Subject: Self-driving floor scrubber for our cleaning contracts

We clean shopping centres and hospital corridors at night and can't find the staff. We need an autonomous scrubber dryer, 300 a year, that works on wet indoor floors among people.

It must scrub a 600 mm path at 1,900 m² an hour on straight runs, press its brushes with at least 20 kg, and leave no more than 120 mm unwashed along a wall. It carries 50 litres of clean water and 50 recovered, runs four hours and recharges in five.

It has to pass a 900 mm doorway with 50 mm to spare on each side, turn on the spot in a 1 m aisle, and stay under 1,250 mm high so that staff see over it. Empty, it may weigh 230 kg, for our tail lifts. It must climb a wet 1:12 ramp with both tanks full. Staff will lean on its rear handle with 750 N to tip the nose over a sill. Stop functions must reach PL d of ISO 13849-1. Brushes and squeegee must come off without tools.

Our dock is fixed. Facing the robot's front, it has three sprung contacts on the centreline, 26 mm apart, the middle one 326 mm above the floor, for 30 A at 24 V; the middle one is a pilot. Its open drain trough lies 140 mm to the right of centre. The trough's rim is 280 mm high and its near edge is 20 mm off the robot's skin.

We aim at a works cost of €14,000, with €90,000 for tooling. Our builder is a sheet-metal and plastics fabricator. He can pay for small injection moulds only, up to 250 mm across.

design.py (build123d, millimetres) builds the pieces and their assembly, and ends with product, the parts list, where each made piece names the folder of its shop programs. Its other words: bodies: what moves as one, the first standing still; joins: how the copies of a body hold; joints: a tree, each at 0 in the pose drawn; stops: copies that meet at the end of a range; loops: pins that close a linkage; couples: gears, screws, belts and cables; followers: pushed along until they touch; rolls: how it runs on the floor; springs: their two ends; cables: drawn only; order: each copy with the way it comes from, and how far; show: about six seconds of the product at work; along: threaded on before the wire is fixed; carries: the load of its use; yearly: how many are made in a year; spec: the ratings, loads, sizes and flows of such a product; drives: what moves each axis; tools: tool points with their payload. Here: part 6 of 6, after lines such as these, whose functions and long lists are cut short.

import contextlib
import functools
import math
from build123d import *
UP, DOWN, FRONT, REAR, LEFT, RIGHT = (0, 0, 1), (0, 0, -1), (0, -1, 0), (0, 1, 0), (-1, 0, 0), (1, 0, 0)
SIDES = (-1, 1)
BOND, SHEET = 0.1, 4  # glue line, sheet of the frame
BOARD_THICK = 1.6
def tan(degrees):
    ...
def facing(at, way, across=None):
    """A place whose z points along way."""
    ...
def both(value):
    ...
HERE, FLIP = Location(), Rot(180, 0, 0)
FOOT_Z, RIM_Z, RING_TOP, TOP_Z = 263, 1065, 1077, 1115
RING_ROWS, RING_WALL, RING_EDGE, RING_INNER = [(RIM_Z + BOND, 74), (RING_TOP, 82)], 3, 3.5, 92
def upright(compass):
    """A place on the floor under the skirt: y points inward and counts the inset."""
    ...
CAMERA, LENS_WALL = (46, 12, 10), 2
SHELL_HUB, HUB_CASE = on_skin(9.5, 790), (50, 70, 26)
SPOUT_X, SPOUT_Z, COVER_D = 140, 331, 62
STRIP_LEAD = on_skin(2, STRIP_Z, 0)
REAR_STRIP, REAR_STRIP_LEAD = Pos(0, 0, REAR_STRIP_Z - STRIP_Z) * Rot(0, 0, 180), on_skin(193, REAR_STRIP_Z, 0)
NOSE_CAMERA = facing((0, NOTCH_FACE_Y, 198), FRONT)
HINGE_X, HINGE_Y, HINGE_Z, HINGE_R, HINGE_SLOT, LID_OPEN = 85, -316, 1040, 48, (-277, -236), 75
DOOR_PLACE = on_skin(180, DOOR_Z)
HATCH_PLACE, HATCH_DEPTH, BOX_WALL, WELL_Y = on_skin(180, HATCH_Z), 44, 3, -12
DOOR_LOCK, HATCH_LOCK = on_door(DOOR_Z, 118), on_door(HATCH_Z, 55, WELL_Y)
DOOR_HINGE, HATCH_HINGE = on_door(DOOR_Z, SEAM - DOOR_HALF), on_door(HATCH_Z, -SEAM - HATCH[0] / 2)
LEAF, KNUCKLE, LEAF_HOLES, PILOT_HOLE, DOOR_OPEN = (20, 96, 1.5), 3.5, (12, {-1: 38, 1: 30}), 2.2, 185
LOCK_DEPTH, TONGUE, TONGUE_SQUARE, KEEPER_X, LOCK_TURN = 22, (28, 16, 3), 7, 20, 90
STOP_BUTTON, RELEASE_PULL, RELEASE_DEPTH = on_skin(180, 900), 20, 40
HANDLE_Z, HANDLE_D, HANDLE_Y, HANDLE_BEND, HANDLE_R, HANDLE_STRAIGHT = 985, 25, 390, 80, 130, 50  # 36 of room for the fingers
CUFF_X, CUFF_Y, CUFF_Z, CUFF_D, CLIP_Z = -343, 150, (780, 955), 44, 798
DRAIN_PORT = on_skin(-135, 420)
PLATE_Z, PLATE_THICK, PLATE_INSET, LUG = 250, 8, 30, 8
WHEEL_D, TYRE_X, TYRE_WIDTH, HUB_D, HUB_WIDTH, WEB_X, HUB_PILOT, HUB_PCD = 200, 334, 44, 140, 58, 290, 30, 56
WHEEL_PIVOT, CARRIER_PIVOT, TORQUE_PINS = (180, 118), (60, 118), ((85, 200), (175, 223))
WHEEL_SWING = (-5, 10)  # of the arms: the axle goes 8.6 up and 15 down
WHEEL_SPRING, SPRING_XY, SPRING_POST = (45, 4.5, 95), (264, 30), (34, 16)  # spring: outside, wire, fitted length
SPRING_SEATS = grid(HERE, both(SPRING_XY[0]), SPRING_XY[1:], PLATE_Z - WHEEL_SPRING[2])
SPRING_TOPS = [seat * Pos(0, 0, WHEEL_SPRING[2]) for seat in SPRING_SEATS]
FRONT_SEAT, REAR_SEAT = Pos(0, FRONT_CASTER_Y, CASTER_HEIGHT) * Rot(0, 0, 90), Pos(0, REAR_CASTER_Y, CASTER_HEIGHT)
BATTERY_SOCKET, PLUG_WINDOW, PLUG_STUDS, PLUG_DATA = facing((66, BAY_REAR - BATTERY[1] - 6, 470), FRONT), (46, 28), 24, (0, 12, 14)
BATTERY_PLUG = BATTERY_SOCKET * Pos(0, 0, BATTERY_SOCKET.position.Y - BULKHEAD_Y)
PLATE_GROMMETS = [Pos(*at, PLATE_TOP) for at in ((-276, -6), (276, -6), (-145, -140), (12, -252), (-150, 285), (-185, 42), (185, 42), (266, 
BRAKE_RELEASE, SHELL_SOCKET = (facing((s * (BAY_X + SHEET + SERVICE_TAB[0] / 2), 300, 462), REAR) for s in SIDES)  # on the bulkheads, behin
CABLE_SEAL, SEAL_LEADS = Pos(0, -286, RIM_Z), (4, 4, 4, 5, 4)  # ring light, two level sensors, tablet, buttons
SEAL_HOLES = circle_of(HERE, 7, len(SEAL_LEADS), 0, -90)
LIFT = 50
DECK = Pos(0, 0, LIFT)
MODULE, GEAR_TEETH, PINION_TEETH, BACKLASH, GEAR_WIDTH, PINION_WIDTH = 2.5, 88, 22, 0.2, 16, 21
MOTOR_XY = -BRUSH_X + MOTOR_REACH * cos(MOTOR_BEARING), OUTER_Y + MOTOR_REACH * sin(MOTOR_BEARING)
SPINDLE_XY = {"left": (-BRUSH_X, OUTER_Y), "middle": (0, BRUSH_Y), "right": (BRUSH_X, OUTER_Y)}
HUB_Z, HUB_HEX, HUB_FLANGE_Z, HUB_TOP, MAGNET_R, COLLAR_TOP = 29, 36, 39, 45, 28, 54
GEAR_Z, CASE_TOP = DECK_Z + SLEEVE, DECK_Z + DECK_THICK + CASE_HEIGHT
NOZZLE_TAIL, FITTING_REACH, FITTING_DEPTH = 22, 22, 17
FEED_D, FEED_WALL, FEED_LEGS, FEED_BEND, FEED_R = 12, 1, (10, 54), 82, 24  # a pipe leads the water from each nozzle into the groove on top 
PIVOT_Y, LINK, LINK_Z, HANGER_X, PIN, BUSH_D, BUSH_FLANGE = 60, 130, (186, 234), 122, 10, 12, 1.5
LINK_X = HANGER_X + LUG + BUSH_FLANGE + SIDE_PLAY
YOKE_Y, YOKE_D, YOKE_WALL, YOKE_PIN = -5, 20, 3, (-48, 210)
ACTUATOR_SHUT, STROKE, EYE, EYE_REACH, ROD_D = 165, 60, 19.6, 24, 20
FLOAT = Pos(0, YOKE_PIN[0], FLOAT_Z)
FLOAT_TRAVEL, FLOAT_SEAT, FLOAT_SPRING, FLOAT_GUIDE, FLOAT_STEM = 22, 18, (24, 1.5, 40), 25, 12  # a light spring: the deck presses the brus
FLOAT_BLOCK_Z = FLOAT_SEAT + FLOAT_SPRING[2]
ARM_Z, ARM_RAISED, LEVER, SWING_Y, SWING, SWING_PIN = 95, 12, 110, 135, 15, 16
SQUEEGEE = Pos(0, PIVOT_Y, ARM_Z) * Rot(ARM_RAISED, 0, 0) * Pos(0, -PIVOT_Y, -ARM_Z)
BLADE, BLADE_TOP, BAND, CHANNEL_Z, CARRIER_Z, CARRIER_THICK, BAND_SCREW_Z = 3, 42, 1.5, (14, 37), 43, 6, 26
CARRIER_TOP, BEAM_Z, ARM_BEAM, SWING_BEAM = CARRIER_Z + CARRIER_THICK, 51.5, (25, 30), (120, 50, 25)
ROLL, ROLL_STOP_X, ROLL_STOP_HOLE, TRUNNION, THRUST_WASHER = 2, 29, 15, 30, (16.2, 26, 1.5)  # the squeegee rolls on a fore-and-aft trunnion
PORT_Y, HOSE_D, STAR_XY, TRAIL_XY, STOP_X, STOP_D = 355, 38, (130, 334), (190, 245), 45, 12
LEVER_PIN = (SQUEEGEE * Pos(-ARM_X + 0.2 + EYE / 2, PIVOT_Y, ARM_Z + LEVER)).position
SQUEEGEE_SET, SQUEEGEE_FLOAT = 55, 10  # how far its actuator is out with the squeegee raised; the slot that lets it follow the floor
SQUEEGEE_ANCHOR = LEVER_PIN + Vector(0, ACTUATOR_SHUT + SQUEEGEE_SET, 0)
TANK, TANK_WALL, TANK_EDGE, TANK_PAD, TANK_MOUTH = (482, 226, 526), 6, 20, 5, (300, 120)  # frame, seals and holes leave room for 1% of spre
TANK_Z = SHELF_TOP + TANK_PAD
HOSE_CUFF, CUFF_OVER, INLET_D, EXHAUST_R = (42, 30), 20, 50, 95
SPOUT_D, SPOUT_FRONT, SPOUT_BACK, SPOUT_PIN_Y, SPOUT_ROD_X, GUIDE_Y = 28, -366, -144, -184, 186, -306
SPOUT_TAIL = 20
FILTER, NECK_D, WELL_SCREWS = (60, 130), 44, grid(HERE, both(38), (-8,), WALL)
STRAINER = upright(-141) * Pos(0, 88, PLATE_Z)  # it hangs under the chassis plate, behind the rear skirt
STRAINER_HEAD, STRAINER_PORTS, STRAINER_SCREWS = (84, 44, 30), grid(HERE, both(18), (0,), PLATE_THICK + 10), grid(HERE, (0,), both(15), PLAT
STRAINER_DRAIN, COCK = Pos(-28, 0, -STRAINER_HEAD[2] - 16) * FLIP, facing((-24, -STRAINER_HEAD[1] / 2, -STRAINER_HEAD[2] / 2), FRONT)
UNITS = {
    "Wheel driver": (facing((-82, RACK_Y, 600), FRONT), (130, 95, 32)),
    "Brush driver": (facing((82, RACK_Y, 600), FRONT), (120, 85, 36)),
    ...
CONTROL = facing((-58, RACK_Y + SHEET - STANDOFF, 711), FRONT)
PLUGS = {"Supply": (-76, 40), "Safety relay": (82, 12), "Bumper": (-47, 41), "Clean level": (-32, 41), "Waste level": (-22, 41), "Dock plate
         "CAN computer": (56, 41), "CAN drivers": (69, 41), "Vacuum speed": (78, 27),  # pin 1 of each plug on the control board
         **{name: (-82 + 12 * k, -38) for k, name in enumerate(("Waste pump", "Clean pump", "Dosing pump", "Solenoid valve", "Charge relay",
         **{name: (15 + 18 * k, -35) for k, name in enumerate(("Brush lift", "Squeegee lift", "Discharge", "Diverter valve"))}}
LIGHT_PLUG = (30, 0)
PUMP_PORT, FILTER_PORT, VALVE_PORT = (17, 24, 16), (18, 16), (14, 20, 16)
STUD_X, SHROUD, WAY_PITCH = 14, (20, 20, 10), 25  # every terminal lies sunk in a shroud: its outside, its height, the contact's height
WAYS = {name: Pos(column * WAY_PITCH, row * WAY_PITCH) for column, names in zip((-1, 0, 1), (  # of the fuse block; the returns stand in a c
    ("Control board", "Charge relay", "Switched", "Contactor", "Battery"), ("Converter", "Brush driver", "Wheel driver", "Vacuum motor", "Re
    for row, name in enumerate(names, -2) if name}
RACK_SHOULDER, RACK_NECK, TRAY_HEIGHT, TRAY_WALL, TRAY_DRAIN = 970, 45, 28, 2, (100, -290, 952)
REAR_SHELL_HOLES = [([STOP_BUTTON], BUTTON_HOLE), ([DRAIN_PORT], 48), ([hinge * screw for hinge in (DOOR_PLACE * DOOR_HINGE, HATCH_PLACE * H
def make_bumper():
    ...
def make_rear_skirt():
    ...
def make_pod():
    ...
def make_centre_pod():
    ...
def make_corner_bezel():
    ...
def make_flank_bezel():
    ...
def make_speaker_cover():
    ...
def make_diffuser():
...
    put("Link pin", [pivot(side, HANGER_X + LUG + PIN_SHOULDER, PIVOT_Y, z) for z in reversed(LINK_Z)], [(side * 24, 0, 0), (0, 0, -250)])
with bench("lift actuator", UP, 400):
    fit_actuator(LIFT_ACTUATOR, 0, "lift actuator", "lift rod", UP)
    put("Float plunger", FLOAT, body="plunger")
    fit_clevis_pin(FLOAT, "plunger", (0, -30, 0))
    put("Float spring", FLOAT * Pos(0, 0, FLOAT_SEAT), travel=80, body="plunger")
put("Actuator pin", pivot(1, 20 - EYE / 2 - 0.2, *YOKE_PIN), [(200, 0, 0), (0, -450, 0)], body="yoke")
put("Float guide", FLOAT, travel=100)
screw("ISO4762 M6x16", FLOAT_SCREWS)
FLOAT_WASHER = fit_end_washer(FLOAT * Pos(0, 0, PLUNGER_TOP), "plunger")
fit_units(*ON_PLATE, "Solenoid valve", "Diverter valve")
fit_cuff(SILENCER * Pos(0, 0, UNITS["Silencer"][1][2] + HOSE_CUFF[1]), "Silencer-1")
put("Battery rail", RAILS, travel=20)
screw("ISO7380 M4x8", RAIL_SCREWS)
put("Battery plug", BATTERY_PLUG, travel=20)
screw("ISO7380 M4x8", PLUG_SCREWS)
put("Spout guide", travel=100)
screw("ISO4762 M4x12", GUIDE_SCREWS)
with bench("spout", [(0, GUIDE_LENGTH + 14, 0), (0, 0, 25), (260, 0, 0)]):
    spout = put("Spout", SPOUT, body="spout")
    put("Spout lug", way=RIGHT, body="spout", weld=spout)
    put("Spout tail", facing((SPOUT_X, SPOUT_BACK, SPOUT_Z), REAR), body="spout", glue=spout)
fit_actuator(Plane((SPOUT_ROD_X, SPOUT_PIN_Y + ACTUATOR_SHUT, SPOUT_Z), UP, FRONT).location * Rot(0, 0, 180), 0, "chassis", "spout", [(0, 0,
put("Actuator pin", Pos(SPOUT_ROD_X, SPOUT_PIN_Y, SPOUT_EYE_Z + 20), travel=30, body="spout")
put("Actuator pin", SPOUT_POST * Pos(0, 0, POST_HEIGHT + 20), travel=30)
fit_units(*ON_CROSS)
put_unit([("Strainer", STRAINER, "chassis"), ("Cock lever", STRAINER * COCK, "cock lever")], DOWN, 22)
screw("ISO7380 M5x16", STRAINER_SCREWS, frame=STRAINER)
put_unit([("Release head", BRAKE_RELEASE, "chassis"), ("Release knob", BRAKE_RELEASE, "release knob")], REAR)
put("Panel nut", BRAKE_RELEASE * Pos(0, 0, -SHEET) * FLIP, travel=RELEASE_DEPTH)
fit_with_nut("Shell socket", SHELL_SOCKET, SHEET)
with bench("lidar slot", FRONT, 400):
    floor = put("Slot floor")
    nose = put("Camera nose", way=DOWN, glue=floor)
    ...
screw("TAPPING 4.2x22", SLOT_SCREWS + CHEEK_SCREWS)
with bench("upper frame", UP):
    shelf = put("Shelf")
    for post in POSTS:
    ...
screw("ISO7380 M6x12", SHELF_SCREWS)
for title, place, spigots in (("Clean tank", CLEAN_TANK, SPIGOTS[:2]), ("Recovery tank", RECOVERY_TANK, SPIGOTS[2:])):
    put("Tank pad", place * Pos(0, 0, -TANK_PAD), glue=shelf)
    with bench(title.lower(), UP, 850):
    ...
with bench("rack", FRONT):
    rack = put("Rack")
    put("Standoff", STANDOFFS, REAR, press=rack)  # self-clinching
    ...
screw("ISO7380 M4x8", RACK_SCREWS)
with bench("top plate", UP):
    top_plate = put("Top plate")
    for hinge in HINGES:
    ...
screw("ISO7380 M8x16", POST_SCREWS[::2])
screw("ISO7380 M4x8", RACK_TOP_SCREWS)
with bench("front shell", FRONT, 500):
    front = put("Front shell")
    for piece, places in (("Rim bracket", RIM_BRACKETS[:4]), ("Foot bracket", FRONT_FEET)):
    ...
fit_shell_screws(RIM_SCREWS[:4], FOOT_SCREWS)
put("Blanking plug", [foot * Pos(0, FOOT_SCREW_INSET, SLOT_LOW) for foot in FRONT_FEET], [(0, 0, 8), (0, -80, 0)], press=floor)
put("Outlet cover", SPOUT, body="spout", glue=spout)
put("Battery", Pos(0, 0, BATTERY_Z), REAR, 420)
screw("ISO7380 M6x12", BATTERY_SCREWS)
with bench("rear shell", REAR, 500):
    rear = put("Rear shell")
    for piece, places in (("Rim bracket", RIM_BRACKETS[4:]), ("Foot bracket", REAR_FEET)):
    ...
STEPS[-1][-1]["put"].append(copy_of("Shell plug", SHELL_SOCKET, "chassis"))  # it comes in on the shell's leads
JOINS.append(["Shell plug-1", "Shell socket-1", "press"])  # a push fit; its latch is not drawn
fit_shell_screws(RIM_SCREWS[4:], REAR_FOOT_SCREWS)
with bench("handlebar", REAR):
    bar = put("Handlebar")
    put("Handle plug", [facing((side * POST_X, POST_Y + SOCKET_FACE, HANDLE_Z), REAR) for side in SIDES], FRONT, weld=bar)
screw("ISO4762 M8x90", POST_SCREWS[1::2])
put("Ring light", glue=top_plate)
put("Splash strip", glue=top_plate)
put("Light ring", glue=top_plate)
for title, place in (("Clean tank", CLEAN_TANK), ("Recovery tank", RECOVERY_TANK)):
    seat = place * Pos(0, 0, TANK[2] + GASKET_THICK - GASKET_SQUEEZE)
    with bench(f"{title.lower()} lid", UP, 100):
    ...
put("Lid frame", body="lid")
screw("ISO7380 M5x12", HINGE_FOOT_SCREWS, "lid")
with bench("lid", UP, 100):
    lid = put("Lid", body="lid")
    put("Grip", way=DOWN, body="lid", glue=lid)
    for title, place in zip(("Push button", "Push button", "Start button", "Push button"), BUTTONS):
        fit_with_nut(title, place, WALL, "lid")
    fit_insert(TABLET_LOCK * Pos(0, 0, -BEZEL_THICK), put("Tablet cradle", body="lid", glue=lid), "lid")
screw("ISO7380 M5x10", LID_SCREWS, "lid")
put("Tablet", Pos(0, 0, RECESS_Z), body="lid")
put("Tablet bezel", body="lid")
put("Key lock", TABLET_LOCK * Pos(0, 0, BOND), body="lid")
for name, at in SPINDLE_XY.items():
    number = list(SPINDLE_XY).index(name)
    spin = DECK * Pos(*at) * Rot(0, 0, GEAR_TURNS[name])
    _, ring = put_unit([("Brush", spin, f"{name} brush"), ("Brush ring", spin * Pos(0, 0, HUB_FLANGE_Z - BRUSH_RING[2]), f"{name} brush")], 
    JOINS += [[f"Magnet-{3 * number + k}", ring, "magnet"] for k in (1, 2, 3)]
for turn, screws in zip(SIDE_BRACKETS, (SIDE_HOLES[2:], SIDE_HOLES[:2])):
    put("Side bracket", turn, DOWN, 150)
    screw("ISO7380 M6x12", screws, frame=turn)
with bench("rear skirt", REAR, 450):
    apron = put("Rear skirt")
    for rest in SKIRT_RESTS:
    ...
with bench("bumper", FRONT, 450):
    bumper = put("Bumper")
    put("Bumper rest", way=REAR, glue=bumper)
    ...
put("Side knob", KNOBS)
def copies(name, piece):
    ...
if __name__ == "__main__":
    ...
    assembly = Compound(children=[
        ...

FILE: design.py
        *copies("Diffuser", make_diffuser()),  # Diffuser
        *copies("Light rail", make_light_rail()),  # Light rail
        *copies("Light board", make_light_board()),  # Light board
        *copies("Tapping screw 2.9x9.5", make_screw("TAPPING 2.9x9.5")),  # Tapping screw 2.9x9.5
        *copies("Speaker", make_disc(40, 15)),  # Speaker
        *copies("Speaker cover", make_speaker_cover()),  # Speaker cover
        *copies("Video camera", make_video_camera()),  # Video camera
        *copies("Centre pod", make_centre_pod()),  # Centre pod
        *copies("Panel bezel", make_flank_bezel()),  # Panel bezel
        *copies("Panel sonar", make_sonar()),  # Panel sonar
        *copies("Pod", make_pod()),  # Pod
        *copies("Corner bezel", make_corner_bezel()),  # Corner bezel
        *copies("Sonar", make_sonar()),  # Sonar
        *copies("Flank bezel", make_flank_bezel()),  # Flank bezel
        *copies("Charge block", make_charge_block()),  # Charge block
        *copies("Charging plate", make_charging_plate()),  # Charging plate
        *copies("Cable lug", make_cable_lug()),  # Cable lug
        *copies("Cap screw M5x6", make_screw("ISO4762 M5x6")),  # Cap screw M5x6
        *copies("Shell hub", make_shell_hub()),  # Shell hub
        *copies("Outlet cover", make_outlet_cover()),  # Outlet cover
        *copies("Ring light", make_ring_light()),  # Ring light
        *copies("Splash strip", make_splash_strip()),  # Splash strip
        *copies("Light ring", make_light_ring()),  # Light ring
        *copies("Tank lid", make_tank_lid()),  # Tank lid
        *copies("Lid gasket", make_lid_gasket()),  # Lid gasket
        *copies("Tank handle", make_tank_handle()),  # Tank handle
        *copies("Sealing washer", make_ring(5, 12, 1)),  # Sealing washer
        *copies("Lid frame", make_lid_frame()),  # Lid frame
        *copies("Lid", make_lid()),  # Lid
        *copies("Grip", make_grip()),  # Grip
        *copies("Push button", make_stud(22, 22, 25, 2)),  # Push button
        *copies("Start button", make_stud(22, 22, 32, 2)),  # Start button
        *copies("Tablet cradle", make_tablet_cradle()),  # Tablet cradle
        *copies("Tablet", make_tablet()),  # Tablet
        *copies("Tablet bezel", make_tablet_bezel()),  # Tablet bezel
        *copies("Key lock", make_key_lock()),  # Key lock
        *copies("Battery", make_battery()),  # Battery
        *copies("Battery door", make_battery_door()),  # Battery door
        *copies("Hatch", make_hatch()),  # Hatch
        *copies("Brush", make_brush()),  # Brush
        *copies("Brush ring", make_ring(*BRUSH_RING)),  # Brush ring
        *copies("Rear skirt", make_rear_skirt()),  # Rear skirt
        *copies("Skirt bracket", make_skirt_bracket()),  # Skirt bracket
        *copies("Knob pad", make_knob_pad()),  # Knob pad
        *copies("Bumper", make_bumper()),  # Bumper
        *copies("Bumper rest", make_bumper_rest()),  # Bumper rest
        *copies("Bumper pad", make_bumper_pad()),  # Bumper pad
        *copies("Bumper strip", make_bumper_strip()),  # Bumper strip
        *copies("Side knob", make_stud(6, 18, 14, 8, 4)),  # Side knob
    ])


def hinge(name, on, moves, at, axis=RIGHT, **more):
    return {"name": name, "type": "hinge", "on": on, "moves": moves, "at": list(at), "axis": list(axis), **more}


def slide(name, on, moves, at, axis, span):
    return {"name": name, "type": "slide", "on": on, "moves": moves, "at": list(at), "axis": list(axis), "range": list(span)}


def caster_joints(name, on, place, axle):
    return [hinge(f"{name} swivel", on, f"{name} fork", place.position, Plane(place).z_dir), hinge(f"{name} roller", f"{name} fork", f"{name} roller", (place * axle).position, Plane(place * axle).z_dir)]


def door_joints(name, place, butt, lock, number):
    axle, key = Plane(place * butt * Pos(0, 0, KNUCKLE)), Plane(place * lock)
    return [hinge(name, "chassis", name, axle.origin, -axle.y_dir, range=[0, DOOR_OPEN], after={f"{name} lock": LOCK_TURN}, holds_by="hand"),
            hinge(f"{name} lock", name, f"{name} lock", key.origin, key.z_dir, range=[0, LOCK_TURN], holds_by=[f"Cam lock-{number}", f"Lock barrel-{number}"])]


def turned_about_pivot(point, z, degrees):
    return (Pos(0, PIVOT_Y, z) * Rot(degrees, 0, 0) * Pos(0, -PIVOT_Y, -z) * Pos(point)).position


LINK_DROP = math.degrees(math.asin(LIFT / LINK))
LIFT_STROKE = (FLOAT.position - turned_about_pivot((0, *YOKE_PIN), LINK_Z[1], LINK_DROP)).length - ACTUATOR_SHUT
SQUEEGEE_STROKE = (SQUEEGEE_ANCHOR - turned_about_pivot(LEVER_PIN, ARM_Z, -ARM_RAISED)).length - ACTUATOR_SHUT - SQUEEGEE_SET
SQUEEGEE_FREE = SQUEEGEE_STROKE - SQUEEGEE_FLOAT / 2  # the squeegee stands on its casters, and the actuator's pin in the middle of its slot
JOINTS = [
    hinge("wheel arms", "chassis", "wheel arms", (0, *WHEEL_PIVOT), range=WHEEL_SWING, holds_by="load"),
    *(hinge(f"{name} carrier", "wheel arms", f"{name} carrier", (side * SPRING_XY[0], *CARRIER_PIVOT)) for side, name in zip(SIDES, WHEEL_NAMES)),
    *(hinge(f"{name} link", "chassis", f"{name} link", (side * TORQUE_LINK_X, *TORQUE_PINS[1])) for side, name in zip(SIDES, WHEEL_NAMES)),
    *(hinge(name, f"{name} carrier", name, (side * TYRE_X, 0, WHEEL_D / 2)) for side, name in zip(SIDES, WHEEL_NAMES)),
    *caster_joints("front", "chassis", FRONT_SEAT, CASTER_AXLE), *caster_joints("rear", "chassis", REAR_SEAT, CASTER_AXLE),  # the rear one also gives on its damper
    hinge("yoke", "chassis", "yoke", (0, PIVOT_Y, LINK_Z[1])),
    hinge("deck", "yoke", "deck", (0, PIVOT_Y - LINK, LINK_Z[1])),
    *(hinge(name, "chassis", name, (side * LINK_X, PIVOT_Y, LINK_Z[0])) for side, name in zip(SIDES, ("left link", "right link"))),
    slide("deck float", "chassis", "plunger", FLOAT.position, UP, (0, FLOAT_TRAVEL)),
    hinge("lift actuator", "plunger", "lift actuator", FLOAT.position),
    slide("brush lift", "lift actuator", "lift rod", (0, *YOKE_PIN), DOWN, (0, STROKE)),  # past LIFT_STROKE it loads the spring, and follows worn bristles
    hinge("brush motor", "deck", "brush rotor", (*MOTOR_XY, LIFT + CASE_TOP), UP),
    *(hinge(f"{name} brush", "deck", f"{name} brush", (*at, LIFT + COLLAR_TOP), UP) for name, at in SPINDLE_XY.items()),
    hinge("arm", "chassis", "arm", (0, PIVOT_Y, ARM_Z)),
    slide("squeegee float", "chassis", "squeegee actuator", SQUEEGEE_ANCHOR, FRONT, (0, SQUEEGEE_FLOAT)) | {"type": "turn-slide", "about": RIGHT, "holds_by": "load", "after": {"squeegee lift": SQUEEGEE_FREE}},
    slide("squeegee lift", "squeegee actuator", "squeegee rod", LEVER_PIN, FRONT, (SQUEEGEE_FREE, 0)),
    hinge("squeegee roll", "arm", "swing beam", (SQUEEGEE * ROLL_AXIS).position, TILTED_REAR, range=[-ROLL, ROLL], holds_by="load"),
    hinge("swing", "swing beam", "squeegee", (SQUEEGEE * Pos(0, SWING_Y, BEAM_Z)).position, TILTED_UP, range=[-SWING, SWING]),
    *(joint for name, trail in zip(("left trail", "right trail"), TRAILS) for joint in caster_joints(name, "squeegee", SQUEEGEE * trail, TRAIL_AXLE)),
    slide("discharge", "chassis", "spout", (SPOUT_X, GUIDE_Y, SPOUT_Z), FRONT, (0, STROKE)),
    hinge("lid", "chassis", "lid", (0, HINGE_Y, HINGE_Z), range=[0, LID_OPEN], holds_by=["Hinge leaf-1", "Hinge arm-1"]),
    *door_joints("battery door", DOOR_PLACE, DOOR_HINGE, DOOR_LOCK, 1), *door_joints("hatch", HATCH_PLACE, HATCH_HINGE, HATCH_LOCK, 2),
    slide("brake release", "chassis", "release knob", BRAKE_RELEASE.position, Plane(BRAKE_RELEASE).z_dir, (0, RELEASE_PULL)) | {"holds_by": ["Release head-1", "Release knob-1"]},
    hinge("cock", "chassis", "cock lever", (STRAINER * COCK).position, -Plane(STRAINER * COCK).z_dir, range=[0, 180], holds_by=["Strainer-1", "Cock lever-1"]),
]

FEED_MOUTH = Pos(0, FEED_R, -FEED_LEGS[0]) * Rot(FEED_BEND, 0, 0) * Pos(0, -FEED_R, 2 - FEED_LEGS[1])
FLOWS = [{"of": "air", "bar": 0.15, "in": (SQUEEGEE * Pos(0, PORT_Y, CARRIER_Z - 3)).position, "out": (ELBOW * Pos(ELBOW_END[0] - 3, 0, ELBOW_END[1])).position, "bore": 25},
         {"of": "water", "bar": 1, "in": (SPOUT_X, SPOUT_BACK + SPOUT_TAIL - 2, SPOUT_Z), "out": (SPOUT * SPOUT_MOUTH * Pos(0, 0, -1)).position, "bore": 8},
         {"of": "water", "bar": 1, "in": (DECK * NOZZLE_SEATS[0] * Pos(2 - FITTING_REACH, 0, NOZZLE_TAIL + 3)).position, "out": (DECK * FEED_PIPES[0] * FEED_MOUTH).position, "bore": 1.8}]

# ================================================================ Cables and hoses
POWER, RETURN, MOTOR_LEAD, SIGNAL, WATER, CORRUGATED = "red rubber", "black rubber", "orange rubber", "grey rubber", "#cfe3ee plastic", "#1a1a1a rubber"


def cable(d, finish, *way, bend=3.1):
    """way: an end, corners, an end. An end is a place and how far the cable runs straight out along its z; a name hands what follows to that body.
    bend is the radius in diameters; corrugated hoses bend more tightly."""
    body, marks = "chassis", []
    for item in way:
        if isinstance(item, str):
            body = item
        elif isinstance(item, Location):
            marks.append((body, item.position))
        elif isinstance(item[0], Location):
            end = [(body, (item[0] * Pos(0, 0, z)).position) for z in (0, item[1])]
            marks += end[::-1] if marks else end
        else:
            marks.append((body, Vector(item)))
    runs = [b - a for (_, a), (_, b) in zip(marks, marks[1:])]
    ways = [run.normalized() for run in runs]
    lengths = [0, *(bend * d * tan(a.get_angle(b) / 2) for a, b in zip(runs, runs[1:])), 0]
    through = [[*marks[0], ways[0]]]
    for k, (body, corner) in enumerate(marks[1:-1], 1):
        length = lengths[k] * min(1, *(0.98 * runs[j].length / (lengths[j] + lengths[j + 1]) for j in (k - 1, k)))
        through += [[body, corner - ways[k - 1] * length, ways[k - 1]], [body, corner + ways[k] * length, ways[k]]]
    return {"d": d, "finish": finish, "through": [*through, [*marks[-1], ways[-1]]]}


def socket(name, x):
    return UNITS[name][0] * facing((x, -UNITS[name][1][1] / 2 - 6, 13), FRONT)


def plug(name):
    return CONTROL * Pos(*PLUGS[name], BOARD_THICK)


def stud(name, side):
    return UNITS[name][0] * Pos(side * STUD_X, 0, UNITS[name][1][2] + SHROUD[2])


def fused(name):
    """The socket of the fuse block for that lead."""
    return UNITS["Fuse block"][0] * WAYS[name] * Pos(0, 0, UNITS["Fuse block"][1][2] + SHROUD[2])


def pole(side):
    """The battery's plus (-1) or minus (1), on its plug."""
    return BATTERY_PLUG * Pos(side * PLUG_STUDS / 2, 0, SHEET + SHROUD[2])


def shell_lead(x, z):
    """Where a lead of the rear shell enters its plug."""
    return SHELL_SOCKET * facing((x, SHELL_PLUG[0] / 2 - SHELL_PLUG[1], z), FRONT)


def shell_wire(x, y):
    """Where a lead leaves the back of that plug's socket."""
    return behind("Shell socket", 1, SOCKET_DEPTH, x, y)


def sealed(number, z):
    """A point so high over the top plate, in line with a hole of the cable seal."""
    return CABLE_SEAL * SEAL_HOLES[number] * Pos(0, 0, z)


def lead(name):
    """Where the leads of a pump, valve or coil come out."""
    place, (_, length, height) = UNITS[name]
    return place * (Pos(0, 0, height) if name.endswith("valve") or name == "Dosing pump" else facing((0, -length / 2, height / 2), FRONT))


def tail(name, side):
    """The mouth of a push-in port; side 0 is a valve's third port."""
    return behind(name, 1, FILTER[1] + FILTER_PORT[1], side * FILTER_PORT[0]) if name.endswith("filter") else UNITS[name][0] * port(name, side)


def behind(piece, number, depth, x=0, y=0):
    """A place so deep behind a copy's origin, looking away from it."""
    return PLACES[piece][number - 1] * Pos(x, y, -depth) * FLIP


def above(piece, number, height, x=0):
    return PLACES[piece][number - 1] * Pos(x, 0, height)


def hub(side, x, depth=16):
    """A socket on the upper (1) or lower (-1) face of the shell's hub."""
    return SHELL_HUB * facing((x, side * HUB_CASE[1] / 2, -depth), (0, side, 0))


def lug_end(number):
    return PLACES["Cable lug"][number - 1] * TERMINAL_BARREL


def fitting_end(piece, number, side):
    return PLACES[piece][number - 1] * facing((side * FITTING_REACH, 0, 3), (side, 0, 0))

# Cable ties, plugs and the edge trim in the bulkheads' windows are not drawn
# Supply rails; the battery stands between 20 and 29.2 V
#   25.6 V live: battery (120 Ah, 100 A), 16 mm2 to the sealed fuse block and its 100 A main fuse; the key switch closes its relay for the converter (7.5 A) and the control board (15 A, 1.5 mm2).
#   25.6 V switched: through the 100 A contactor to the wheel driver (40 A, 6 mm2), the brush driver (30 A, 4 mm2) and the vacuum motor (25 A, 2.5 mm2).
#   25.6 V guarded, 10 A: through the safety relay, back to the control board for the pumps, valves and actuators. Each output has a fuse of 1 to 5 A, or a current limit, for its 0.5 or 0.75 mm2 lead.
#   12 V, 10 A: converter to computer and router; the computer passes it on to lidar, tablet and shell hub, and the cameras have 5 V by USB.
#   5 V, 0.5 A and 3.3 V: on the control board, for sonars, potentiometers and logic.
#   Charging, 30 A on 6 mm2 behind a 40 A fuse: from the socket, or from the outer plates through the charge relay, which closes when the middle plate has the dock's pilot voltage.
# Drivers and inputs
#   Hub motors, their encoders and brakes: the two channels of the wheel driver (30 A peak each), one hybrid cable to each. Brush motor and its Hall sensors: brush driver.
#   Vacuum motor and its fan: its own driver, with a speed line from the control board. The drivers, the battery and the computer share the board's CAN bus.
#   Three actuators with potentiometer and limit switches, and the diverter valve: bridges on the control board, limited to 1.9 A for the lifts and 0.5 A (120 N) for the discharge.
#   Pumps, solenoid valve, charge relay, contactor and status light: low-side switches on the control board. Ring light: its data output. The start button's lamp shares the ring light's fuse.
#   Safety relay, stop function: watches both channels of the stop button, the brake release's switch and the contactor's mirror contact.
#     A press or a broken lead opens the contactor's coil, the guarded rail and the wheel driver's torque input: every drive is dead and the wheel brakes close.
#   Safety relay, edge function: watches the bumper strip with its end resistor. A knock stops the wheels and opens only the wheel driver's forward enable; contactor and guarded rail stay on.
#     The control board stops brushes and pumps, raises deck and squeegee, and asks to back off: the relay then allows reverse alone, at 0.1 m/s and for 3 s. It resets itself once the strip is free.
#   Safety relay, rear edge function: watches the strip on the rear skirt. A knock opens only the wheel driver's reverse enable: the robot stops, and may then only go forward.
#   Brake release: two Bowden cables open the wheel brakes by hand, with the power off too.
#   Control board's inputs: the safety relay's signal contacts, the buttons, both level sensors (analogue) and the dock plate (optocoupler). Sonars: its serial bus.
#   Battery: its protection board reports charge, current, cell voltages and temperature on the CAN bus, through the data contacts of its plug.
#   The rear shell parts at one plug behind the battery door, which carries its charging socket, key switch, service port and stop button.
#   Lidar, cameras, loudspeaker, tablet and service port: the computer. The front shell parts at the hub's plug and at a three-pole charging plug, each with 300 of slack.
CABLES = [
    # Air, and waste water from the floor to the drain
    cable(38, CORRUGATED, "squeegee", (ELBOW * facing((ELBOW_END[0], 0, ELBOW_END[1]), RIGHT), 13), "chassis", (231, 262, 178), (234, 191, 290), (274, 124, 371), (above("Hose cuff", 3, HOSE_CUFF[1]), 40), bend=1.6),  # suction: a stretch hose, 540 long at rest, whose bow pays out the 505 that the lowered, swung squeegee asks
    cable(38, CORRUGATED, (above("Hose cuff", 2, HOSE_CUFF[1]), 10), (above("Hose cuff", 1, HOSE_CUFF[1]), 10)),  # exhaust
    cable(38, CORRUGATED, (above("Hose cuff", 4, HOSE_CUFF[1]), 50), DRAIN_PORT * Pos(0, 0, -45), DRAIN_PORT * Pos(0, 0, 62), (-310, 290, 670), (behind("Drain cuff", 1, CLIP_Z - CUFF_Z[0]), 29), bend=1.3),  # drain
    # Clean water and detergent to the brushes
    cable(12, WATER, (above("Tank fitting", 1, FITTING_LENGTH), 40), (-288, -150, 455), (-290, 14, 455), (-300, 190, 400), (STRAINER * STRAINER_PORTS[0], 110)),
    cable(12, WATER, (STRAINER * STRAINER_PORTS[1], 105), (-305, 170, 380), (-288, 14, 425), (-280, -100, 425), (tail("Clean pump", -1), 70)),
    cable(12, WATER, (tail("Clean pump", 1), 70), (-198, -207, 480), (tail("Solenoid valve", -1), 38)),
    cable(10, WATER, (tail("Solenoid valve", 1), 7), (-146, -144, 302), (-145, -138, 195), (-254, -151, 186), "deck", (fitting_end("Hose tee", 1, -1), 41)),  # with a loop for the lift
    cable(10, WATER, "deck", (fitting_end("Hose tee", 1, 1), 48), (fitting_end("Hose tee", 2, -1), 9)),
    cable(10, WATER, "deck", (fitting_end("Hose tee", 2, 1), 9), (fitting_end("Hose bend", 1, -1), 48)),
    cable(6, WATER, (behind("Bottle", 1, 240), 17), (51, 250, 782), (-266, 246, 794), (-275, 242, 507), (-303, -3, 512), (tail("Dosing pump", 1), 20)),
    cable(6, WATER, (tail("Dosing pump", -1), 26), (-171, -4, 380), (-171, -201, 380), (tail("Solenoid valve", 0), 19)),
    # Waste water to the dock, or through the filters back to the clean tank
    cable(12, WATER, (tail("Coarse filter", -1), 45), (tail("Fine filter", 1), 45)),
    cable(12, WATER, (tail("Diverter valve", 1), 7), (146, 25, 442), (165, 196, 441), (150, 251, 485), (164, 249, 762), (-87, 249, 855), (tail("Coarse filter", 1), 7)),
    cable(12, WATER, (tail("Waste pump", -1), 40), (tail("Diverter valve", 0), 48)),
    cable(12, WATER, (above("Tank fitting", 3, FITTING_LENGTH), 37), (145, -112, 449), (tail("Waste pump", 1), 38)),
    cable(12, WATER, (tail("Fine filter", -1), 124), (180, 266, 770), (180, 266, 380), (150, 150, 360), (170, -15, 358), (above("Tank fitting", 2, FITTING_LENGTH), 134)),
    cable(12, WATER, (tail("Diverter valve", -1), 45), (240, -215, 420), (262, -100, 390), (140, -48, 426), "spout", (above("Spout tail", 1, SPOUT_TAIL), 100)),  # with a loop for the stroke
    cable(12, WATER, (facing(TRAY_DRAIN, DOWN), 42), (188, -284, 860), (199, -272, 549), (289, -208, 462), (285, -103, 396), (PLATE_GROMMETS[-1] * Pos(0, 0, -30), 100)),  # the drip tray's drain
    # Battery, contactor and charging
    cable(9, POWER, (pole(-1), 47), (54, -50, 380), (fused("Battery"), 50)),
    cable(9, RETURN, (pole(1), 120), (fused("Battery return"), 60)),
    cable(8, POWER, (fused("Contactor"), 72), (stud("Contactor", 1), 36)),
    cable(8, POWER, (stud("Contactor", -1), 38), (fused("Switched"), 86)),
    cable(6, POWER, (lug_end(3), 22), (-75, -338, 352), (-75, -338, 500), (-75, -295, 500), (-75, -295, 345), (stud("Charge relay", -1), 26)),  # this and the next two hang in a loop for the shell
    cable(6, RETURN, (lug_end(1), 22), (-90, -342, 300), (-90, -342, 480), (-90, -298, 480), (-90, -298, 335), (81, -298, 335), (fused("Charge return"), 38)),
    cable(3, SIGNAL, (lug_end(2), 14), (80, -346, 326), (80, -346, 470), (80, -315, 470), (70, -315, 380), (-60, -312, 560), (plug("Dock plate"), 50)),
    cable(6, POWER, (stud("Charge relay", 1), 30), (fused("Charge relay"), 42)),
    cable(13, POWER, (shell_wire(0, 4), 42), (129, 171, 334), (190, 62, 328), (191, -60, 373), (143, -65, 386), (58, -54, 421), (fused("Rear shell"), 79)),  # charging and the key switch
    cable(11, POWER, (behind("Charge socket", 1, 22), 43), (100, 280, 660), (shell_lead(-7, 10), 80)),
    cable(6, POWER, (behind("Power switch", 1, 22), 22), (119, 285, 700), (shell_lead(8, 10), 130)),
    cable(4, SIGNAL, (plug("Contactor"), 27), (-45, -275, 349), (-45, -207, 349), (lead("Contactor"), 13)),
    cable(4, SIGNAL, (plug("Charge relay"), 27), (lead("Charge relay"), 13)),
    # The safety circuit, and the brake release
    cable(7, POWER, (plug("Safety relay"), 21), (24, -318, 480), (-48, -100, 365), (socket("Safety relay", 24), 30)),
    cable(4, SIGNAL, (plug("Bumper"), 21), (-104, -291, 501), (-57, -114, 351), (socket("Safety relay", 16), 35)),
    cable(6, SIGNAL, (socket("Safety relay", 8), 51), (30, -5, 345), (90, -47, 375), (124, -38, 450), (130, 18, 472), (shell_wire(-5, -6), 101)),
    cable(6, SIGNAL, (behind("Stop button", 1, 45), 20), (40, 290, 800), (135, 300, 780), (shell_lead(8, 24), 140)),
    cable(4, SIGNAL, (socket("Safety relay", 0), 70), (-10, -130, 326), (-5, -246, 300), (12, -246, 280), (12, -246, 124), (20, -380, 124), (STRIP_LEAD * FLIP, 12)),  # with a plug at the bumper
    cable(4, SIGNAL, (socket("Safety relay", -8), 95), (-72, -100, 301), (UNITS["Contactor"][0] * facing((0, UNITS["Contactor"][1][1] / 2, 36), REAR), 20)),
    cable(5, SIGNAL, (socket("Safety relay", -16), 16), (-100, -100, 381), (-98, -254, 480), (socket("Wheel driver", -20), 38)),
    cable(4, SIGNAL, (socket("Safety relay", -24), 27), (-129, -50, 376), (-173, -10, 348), (-175, 50, 334), (-135, 100, 339), (-122, 224, 381), (behind("Release head", 1, RELEASE_DEPTH, 0, 6), 14)),  # four cores: two for this switch, two for the rear edge
    cable(4, SIGNAL, (behind("Release head", 1, RELEASE_DEPTH, -7, 4), 16), (-150, 250, 400), (-150, 291, 372), (-155, 289, 190), (REAR_STRIP_LEAD * FLIP, 30)),  # on to the rear edge, with a plug at the skirt
    cable(5, RETURN, (behind("Release head", 1, RELEASE_DEPTH, -5, -3), 24), (-128, 234, 381), (-150, 199, 318), (-174, 43, 303), (-195, 42, 204), (-222, 14, 121), "left wheel carrier", (behind("Wheel stator", 1, PLATE_THICK, 5), 31)),
    cable(5, RETURN, (behind("Release head", 1, RELEASE_DEPTH, 5, -3), 22), (-130, 251, 519), (124, 256, 520), (123, 214, 347), (172, 121, 304), (181, 41, 314), (181, 45, 212), (226, 24, 120), "right wheel carrier", (behind("Wheel stator", 2, PLATE_THICK, 5), 24)),
    # Two-core feeds from the fuse block, and 12 V from the converter
    cable(11, POWER, (fused("Wheel driver"), 180), (25, -258, 515), (socket("Wheel driver", 40), 42)),
    cable(10, POWER, (fused("Brush driver"), 190), (socket("Brush driver", -20), 47)),
    cable(9, POWER, (fused("Vacuum motor"), 110), (-69, -152, 409), (-114, -175, 303), (above("Vacuum motor", 1, 166), 26)),
    cable(6, POWER, (fused("Converter"), 168), (54, -285, 487), (54, -290, 665), (socket("Converter", 16), 23)),
    cable(7, POWER, (fused("Control board"), 162), (-161, -279, 498), (plug("Supply"), 34)),
    cable(5, POWER, (socket("Converter", -16), 16), (44, -261, 676), (50, -258, 770), (socket("Computer", 76), 61)),
    cable(4, POWER, (socket("Converter", 0), 13), (105, -287, 679), (105, -287, 775), (socket("Router", 12), 53)),
    # Motors, with their brakes, encoders and limit switches; pumps and valves
    cable(8, MOTOR_LEAD, (socket("Wheel driver", -40), 30), (-156, -258, 368), (-160, -6, 338), (-276, -6, 338), (-275, -6, 216), "left wheel carrier", (behind("Wheel stator", 1, PLATE_THICK, -4), 35)),
    cable(8, MOTOR_LEAD, (socket("Wheel driver", 20), 169), (-57, -102, 379), (40, -100, 379), (100, -78, 379), (278, -63, 379), (279, -9, 377), (277, -6, 222), "right wheel carrier", (behind("Wheel stator", 2, PLATE_THICK, -4), 29)),
    cable(10, MOTOR_LEAD, (socket("Brush driver", 20), 61), (-300, -232, 488), (-300, -232, 365), (-300, -70, 365), (-255, -57, 392), "deck", (DECK * MOTOR * Pos(0, 0, 194), 31)),  # with a loop for the lift
    cable(5, MOTOR_LEAD, (plug("Squeegee lift"), 20), (-125, -288, 677), (-130, -302, 501), (-143, -17, 505), (-141, -1, 331), (-168, 9, 329), (-162, 279, 336), (-150, 280, 287), (-146, 288, 193), (-108, 289, 203), "squeegee actuator", (behind("Actuator", 1, -EYE_REACH, y=38), 52)),
    cable(5, MOTOR_LEAD, (plug("Brush lift"), 25), (-53, -289, 511), (-44, -86, 505), "lift actuator", (behind("Actuator", 2, -EYE_REACH, y=38), 132)),
    cable(5, MOTOR_LEAD, (plug("Discharge"), 16), (-7, -270, 511), (224, -261, 511), (224, -73, 511), (behind("Actuator", 3, -EYE_REACH, y=38), 23)),
    cable(4, MOTOR_LEAD, (plug("Waste pump"), 30), (4, -306, 714), (38, -316, 479), (lead("Waste pump"), 25)),
    cable(4, MOTOR_LEAD, (plug("Clean pump"), 31), (lead("Clean pump"), 42)),
    cable(4, MOTOR_LEAD, (plug("Dosing pump"), 26), (-119, -281, 445), (-119, -71, 445), (lead("Dosing pump"), 13)),
    cable(4, MOTOR_LEAD, (plug("Solenoid valve"), 16), (-173, -257, 650), (-175, -253, 512), (-187, -154, 502), (lead("Solenoid valve"), 14)),
    cable(4, MOTOR_LEAD, (plug("Diverter valve"), 20), (11, -275, 505), (209, -275, 505), (209, -140, 505), (lead("Diverter valve"), 13)),
    cable(4, SIGNAL, (plug("Vacuum speed"), 30), (-169, -267, 836), (-159, -274, 334), (above("Vacuum motor", 1, 166, 20), 19)),
    # CAN and Ethernet
    cable(4, SIGNAL, (plug("CAN computer"), 31), (-1, -284, 783), (socket("Computer", 62), 57)),
    cable(4, SIGNAL, (plug("CAN drivers"), 23), (13, -280, 549), (95, -269, 544), (socket("Brush driver", 40), 18)),
    cable(4, SIGNAL, (socket("Brush driver", -40), 19), (-55, -250, 539), (socket("Wheel driver", 0), 18)),
    cable(4, SIGNAL, (socket("Computer", 48), 57), (10, -275, 790), (socket("Router", -12), 57)),
    cable(4, SIGNAL, (socket("Wheel driver", 55), 20), (1, -230, 490), (BATTERY_PLUG * Pos(PLUG_DATA), 99)),
    cable(5, SIGNAL, (socket("Computer", -20), 65), (-70, -299, 773), (255, -247, 781), (302, -149, 775), (282, 154, 764), (242, 250, 524), (155, 246, 472), (shell_wire(5, -6), 13)),
    cable(5, SIGNAL, (behind("Service port", 1, 22), 30), (60, 285, 640), (shell_lead(-7, 25), 60)),
    # The front shell's trunk hangs in a loop; its hub feeds cameras, loudspeaker and status light
    cable(5, SIGNAL, (socket("Computer", 10), 60), (-45, -314, 785), (80, -312, 780), (77, -312, 570), (hub(-1, -10), 190)),
    cable(4, SIGNAL, (plug("Sonars"), 45), (90, -300, 750), (96, -300, 560), (hub(-1, 0), 200)),
    cable(4, SIGNAL, (plug("Status light"), 14), (134, -314, 745), (108, -305, 612), (hub(-1, 10), 210)),
    cable(4, SIGNAL, (hub(-1, -20), 40), (60, -330, 600), (behind("Light board", 1, 0, *LIGHT_PLUG), 20)),
    cable(4, SIGNAL, (hub(1, -18), 75), (behind("Video camera", 1, 28), 18)),
    cable(4, SIGNAL, (hub(1, -12), 110), (-60, -312, 940), (-190, -290, 950), (behind("Pod", 1, -10), 30)),
    cable(4, SIGNAL, (hub(1, -6), 140), (behind("Centre pod", 1, -10), 35)),
    cable(4, SIGNAL, (hub(1, 0), 190), (behind("Speaker", 1, 0), 16)),
    cable(4, SIGNAL, (hub(1, 8), 120), (190, -285, 950), (behind("Pod", 2, -10), 30)),
    # Lidar, nose camera and ring light
    cable(4, SIGNAL, (socket("Computer", 34), 57), (-41, -286, 756), (-38, -283, 281), (7, -255, 275), (9, -254, 136), (behind("Lidar", 1, 52, 6, 15), 18)),
    cable(4, SIGNAL, (socket("Computer", 22), 57), (-25, -290, 775), (-29, -286, 280), (17, -255, 280), (17, -255, 140), (NOSE_CAMERA * facing((19, -CAMERA[1] / 2, -8), FRONT), 52)),
    cable(4, SIGNAL, (plug("Ring light"), 45), (7, -321, 835), (1, -303, 1000), sealed(0, -25), sealed(0, 17), (28, -280, 1078), (upright(4) * facing((0, RING_INNER - 2, RIM_Z + 4), REAR), 14)),
    # The sonars hang on one bus; level sensors
    cable(4, SIGNAL, (hub(1, 18), 55), (250, -230, 880), (300, -100, 880), (behind("Sonar", 4, 18, 12), 16)),
    cable(4, SIGNAL, (behind("Sonar", 2, 18, 12), 14), (-285, -140, 846), (behind("Sonar", 1, 18, -12), 14)),
    cable(4, SIGNAL, (behind("Sonar", 1, 18, 12), 8), (-90, -309, 843), (behind("Panel sonar", 1, 18, -12), 27)),
    cable(4, SIGNAL, (behind("Panel sonar", 1, 18, 12), 33), (behind("Sonar", 3, 18, -12), 24)),
    cable(4, SIGNAL, (behind("Sonar", 3, 18, 12), 14), (285, -140, 846), (behind("Sonar", 4, 18, -12), 14)),
    cable(4, SIGNAL, (plug("Clean level"), 45), (-79, -305, 836), (40, -310, 952), sealed(1, -25), sealed(1, 18), (45, -211, 1086), (185, -202, 1077), (above("Level sensor", 1, 10), 14)),
    cable(4, SIGNAL, (plug("Waste level"), 53), (-72, -300, 804), (16, -299, 972), sealed(2, -25), sealed(2, 18), (11, -199, 1085), (222, -184, 1085), (212, 55, 1069), (218, 82, 1079), (above("Level sensor", 2, 10), 11)),
    # Tablet and buttons, with a loop at the hinge
    cable(5, SIGNAL, (socket("Computer", -52), 60), (-107, -303, 790), (-20, -302, 975), sealed(3, -25), sealed(3, 20), "lid", (-50, -205, 1085), (1, -140, 1084), (TABLET_LEAD * FLIP, 17)),
    cable(4, SIGNAL, (plug("Buttons"), 61), (-21, -313, 865), (-26, -306, 976), sealed(4, -25), sealed(4, 18), "lid", (-69, -228, 1085), (-123, -149, 1085), (-132, -71, 1085), (behind("Push button", 1, 22, 0, -5), 17)),
    cable(4, SIGNAL, "lid", (behind("Push button", 1, 22, 0, 5), 15), (behind("Push button", 2, 22, 0, -5), 15)),
    cable(4, SIGNAL, "lid", (behind("Push button", 2, 22, 0, 5), 21), (behind("Push button", 3, 22, 0, 5), 21)),
    cable(4, SIGNAL, "lid", (behind("Push button", 3, 22, 0, -5), 15), (behind("Start button", 1, 22), 15)),
]

product = {
    "name": "Meta-Scrub 60 autonomous floor scrubber dryer",
    "yearly": 300,
    "pieces": PIECES,

    "bodies": BODIES,
    "joins": JOINS,
    "joints": JOINTS,
    "loops": [*({"between": [name, "deck"], "at": [side * LINK_X, PIVOT_Y - LINK, LINK_Z[0]], "axis": RIGHT} for side, name in zip(SIDES, ("left link", "right link"))),
              *({"between": [f"{name} link", f"{name} carrier"], "at": [side * TORQUE_LINK_X, *TORQUE_PINS[0]], "axis": RIGHT} for side, name in zip(SIDES, WHEEL_NAMES)),
              {"between": ["lift rod", "yoke"], "at": [0, *YOKE_PIN], "axis": RIGHT}, {"between": ["squeegee rod", "arm"], "at": LEVER_PIN, "axis": RIGHT}],
    "couples": [{"follows": "left brush", "drive": "brush motor", "ratio": -PINION_TEETH / GEAR_TEETH, "between": ["Spur gear-1", "Pinion-1"]},
                {"follows": "middle brush", "drive": "left brush", "ratio": -1, "between": ["Spur gear-2", "Spur gear-1"]},
                {"follows": "right brush", "drive": "middle brush", "ratio": -1, "between": ["Spur gear-3", "Spur gear-2"]}],
    "stops": [{"joint": "lid", "at": 0, "between": ["Lid-1", "Light ring-1"]}, {"joint": "lid", "at": LID_OPEN, "between": ["Hinge arm-1", "Top plate-1"]},
              *({"joint": "wheel arms", "at": end, "between": [f"{moving}-{k}", f"{fixed}-{k}"]} for k in (1, 2) for end, moving, fixed in zip(WHEEL_SWING, ("Hub carrier", "Wheel arm"), ("Wheel web", "Gusset"))),
              *({"joint": "squeegee roll", "at": end, "between": ["Swing beam-1", ROLL_SCREW]} for end in both(ROLL)),
              {"joint": "battery door", "at": 0, "between": ["Battery door-1", "Door keeper-1"]}, {"joint": "hatch", "at": 0, "between": ["Hatch-1", "Switch box-1"]},
              {"joint": "deck float", "at": 0, "between": [FLOAT_WASHER, "Float guide-1"]}, {"joint": "deck float", "at": FLOAT_TRAVEL, "between": ["Float plunger-1", "Float guide-1"]},
              {"joint": "swing", "at": SWING, "between": ["Stop pin-1", "Swing beam-1"]}, {"joint": "swing", "at": -SWING, "between": ["Stop pin-2", "Swing beam-1"]},
              *({"joint": "squeegee float.slide", "at": end, "between": ["Clevis pin-1", "Anchor lug-1"]} for end in (0, SQUEEGEE_FLOAT))],
    "followers": [{"joint": "deck float", "between": [FLOAT_WASHER, "Float guide-1"], "toward": -1}],
    "springs": [{"copy": "Float spring-1", "from": ["plunger", (FLOAT * Pos(0, 0, FLOAT_SEAT)).position], "to": ["chassis", (FLOAT * Pos(0, 0, FLOAT_BLOCK_Z)).position]},
                *({"copy": f"Wheel spring-{k}", "from": [f"{name} carrier", seat.position], "to": ["chassis", top.position]} for k, (name, seat, top) in enumerate(zip(WHEEL_NAMES, SPRING_SEATS, SPRING_TOPS), 1)),
                *({"copy": name, "from": ["arm", place.position], "to": ["squeegee", (place * Pos(0, 0, SPRING_LENGTH)).position]} for name, place in zip(CENTRING, PLACES["Centring spring"]))],
    "drives": [*({"joint": name, "by": [f"Wheel stator-{k}", f"Wheel rotor-{k}"], "rated": 20, "peak": 40, "speed": 575, "brake": True} for k, name in enumerate(WHEEL_NAMES, 1)),
               {"joint": "brush motor", "by": ["Brush motor-1", "Motor shaft-1"], "rated": 4.8, "peak": 10, "speed": 4320},
               *({"joint": name, "by": [f"Actuator-{k}", f"Actuator rod-{k}"], "rated": rated, "peak": peak, "speed": 10, "brake": True}
                 for k, (name, rated, peak) in enumerate((("squeegee lift", 500, 750), ("brush lift", 500, 750), ("discharge", 120, 120)), 1))],
    "tools": [{"on": "Shelf-1", "at": [0, 0, TANK_Z + TANK[2] / 2], "payload_kg": 100}],  # both tanks full
    "rolls": {"along": FRONT, "wheels": [["left wheel", "Tyre-1"], ["right wheel", "Tyre-2"], ["rear roller", "Rear wheel-1"]]},
    "carries": [{"on": ["Tank pad-1", "Tank pad-2"], "newtons": 1000}],
    "cables": CABLES,
    "order": STEPS[0],
    "show": [{"move": {"brush lift": LIFT_STROKE, "squeegee lift": SQUEEGEE_STROKE, "front swivel": -90}, "seconds": 1},
             {"light": True, "move": {"roll": 500, "brush motor": 2880, "swing": 8}, "seconds": 2, "steady": True},
             {"move": {"swing": 0}, "seconds": 0.4}, {"move": {"brush lift": 0, "squeegee lift": 0}, "seconds": 0.8},
             {"move": {"discharge": STROKE, "lid": LID_OPEN}, "seconds": 1.2}, {"move": {"discharge": 0, "lid": 0}, "seconds": 1}],
    "spec": {"size": [784, 816, 1115], "grams": 200000, "volts": 24, "watts": 750, "run_hours": 4, "flows": FLOWS,
             "loads": [{"on": "Handlebar-1", "newtons": 750, "way": DOWN, "at": [0, HANDLE_Y, HANDLE_Z]}]},  # the nose is lifted over a sill
}
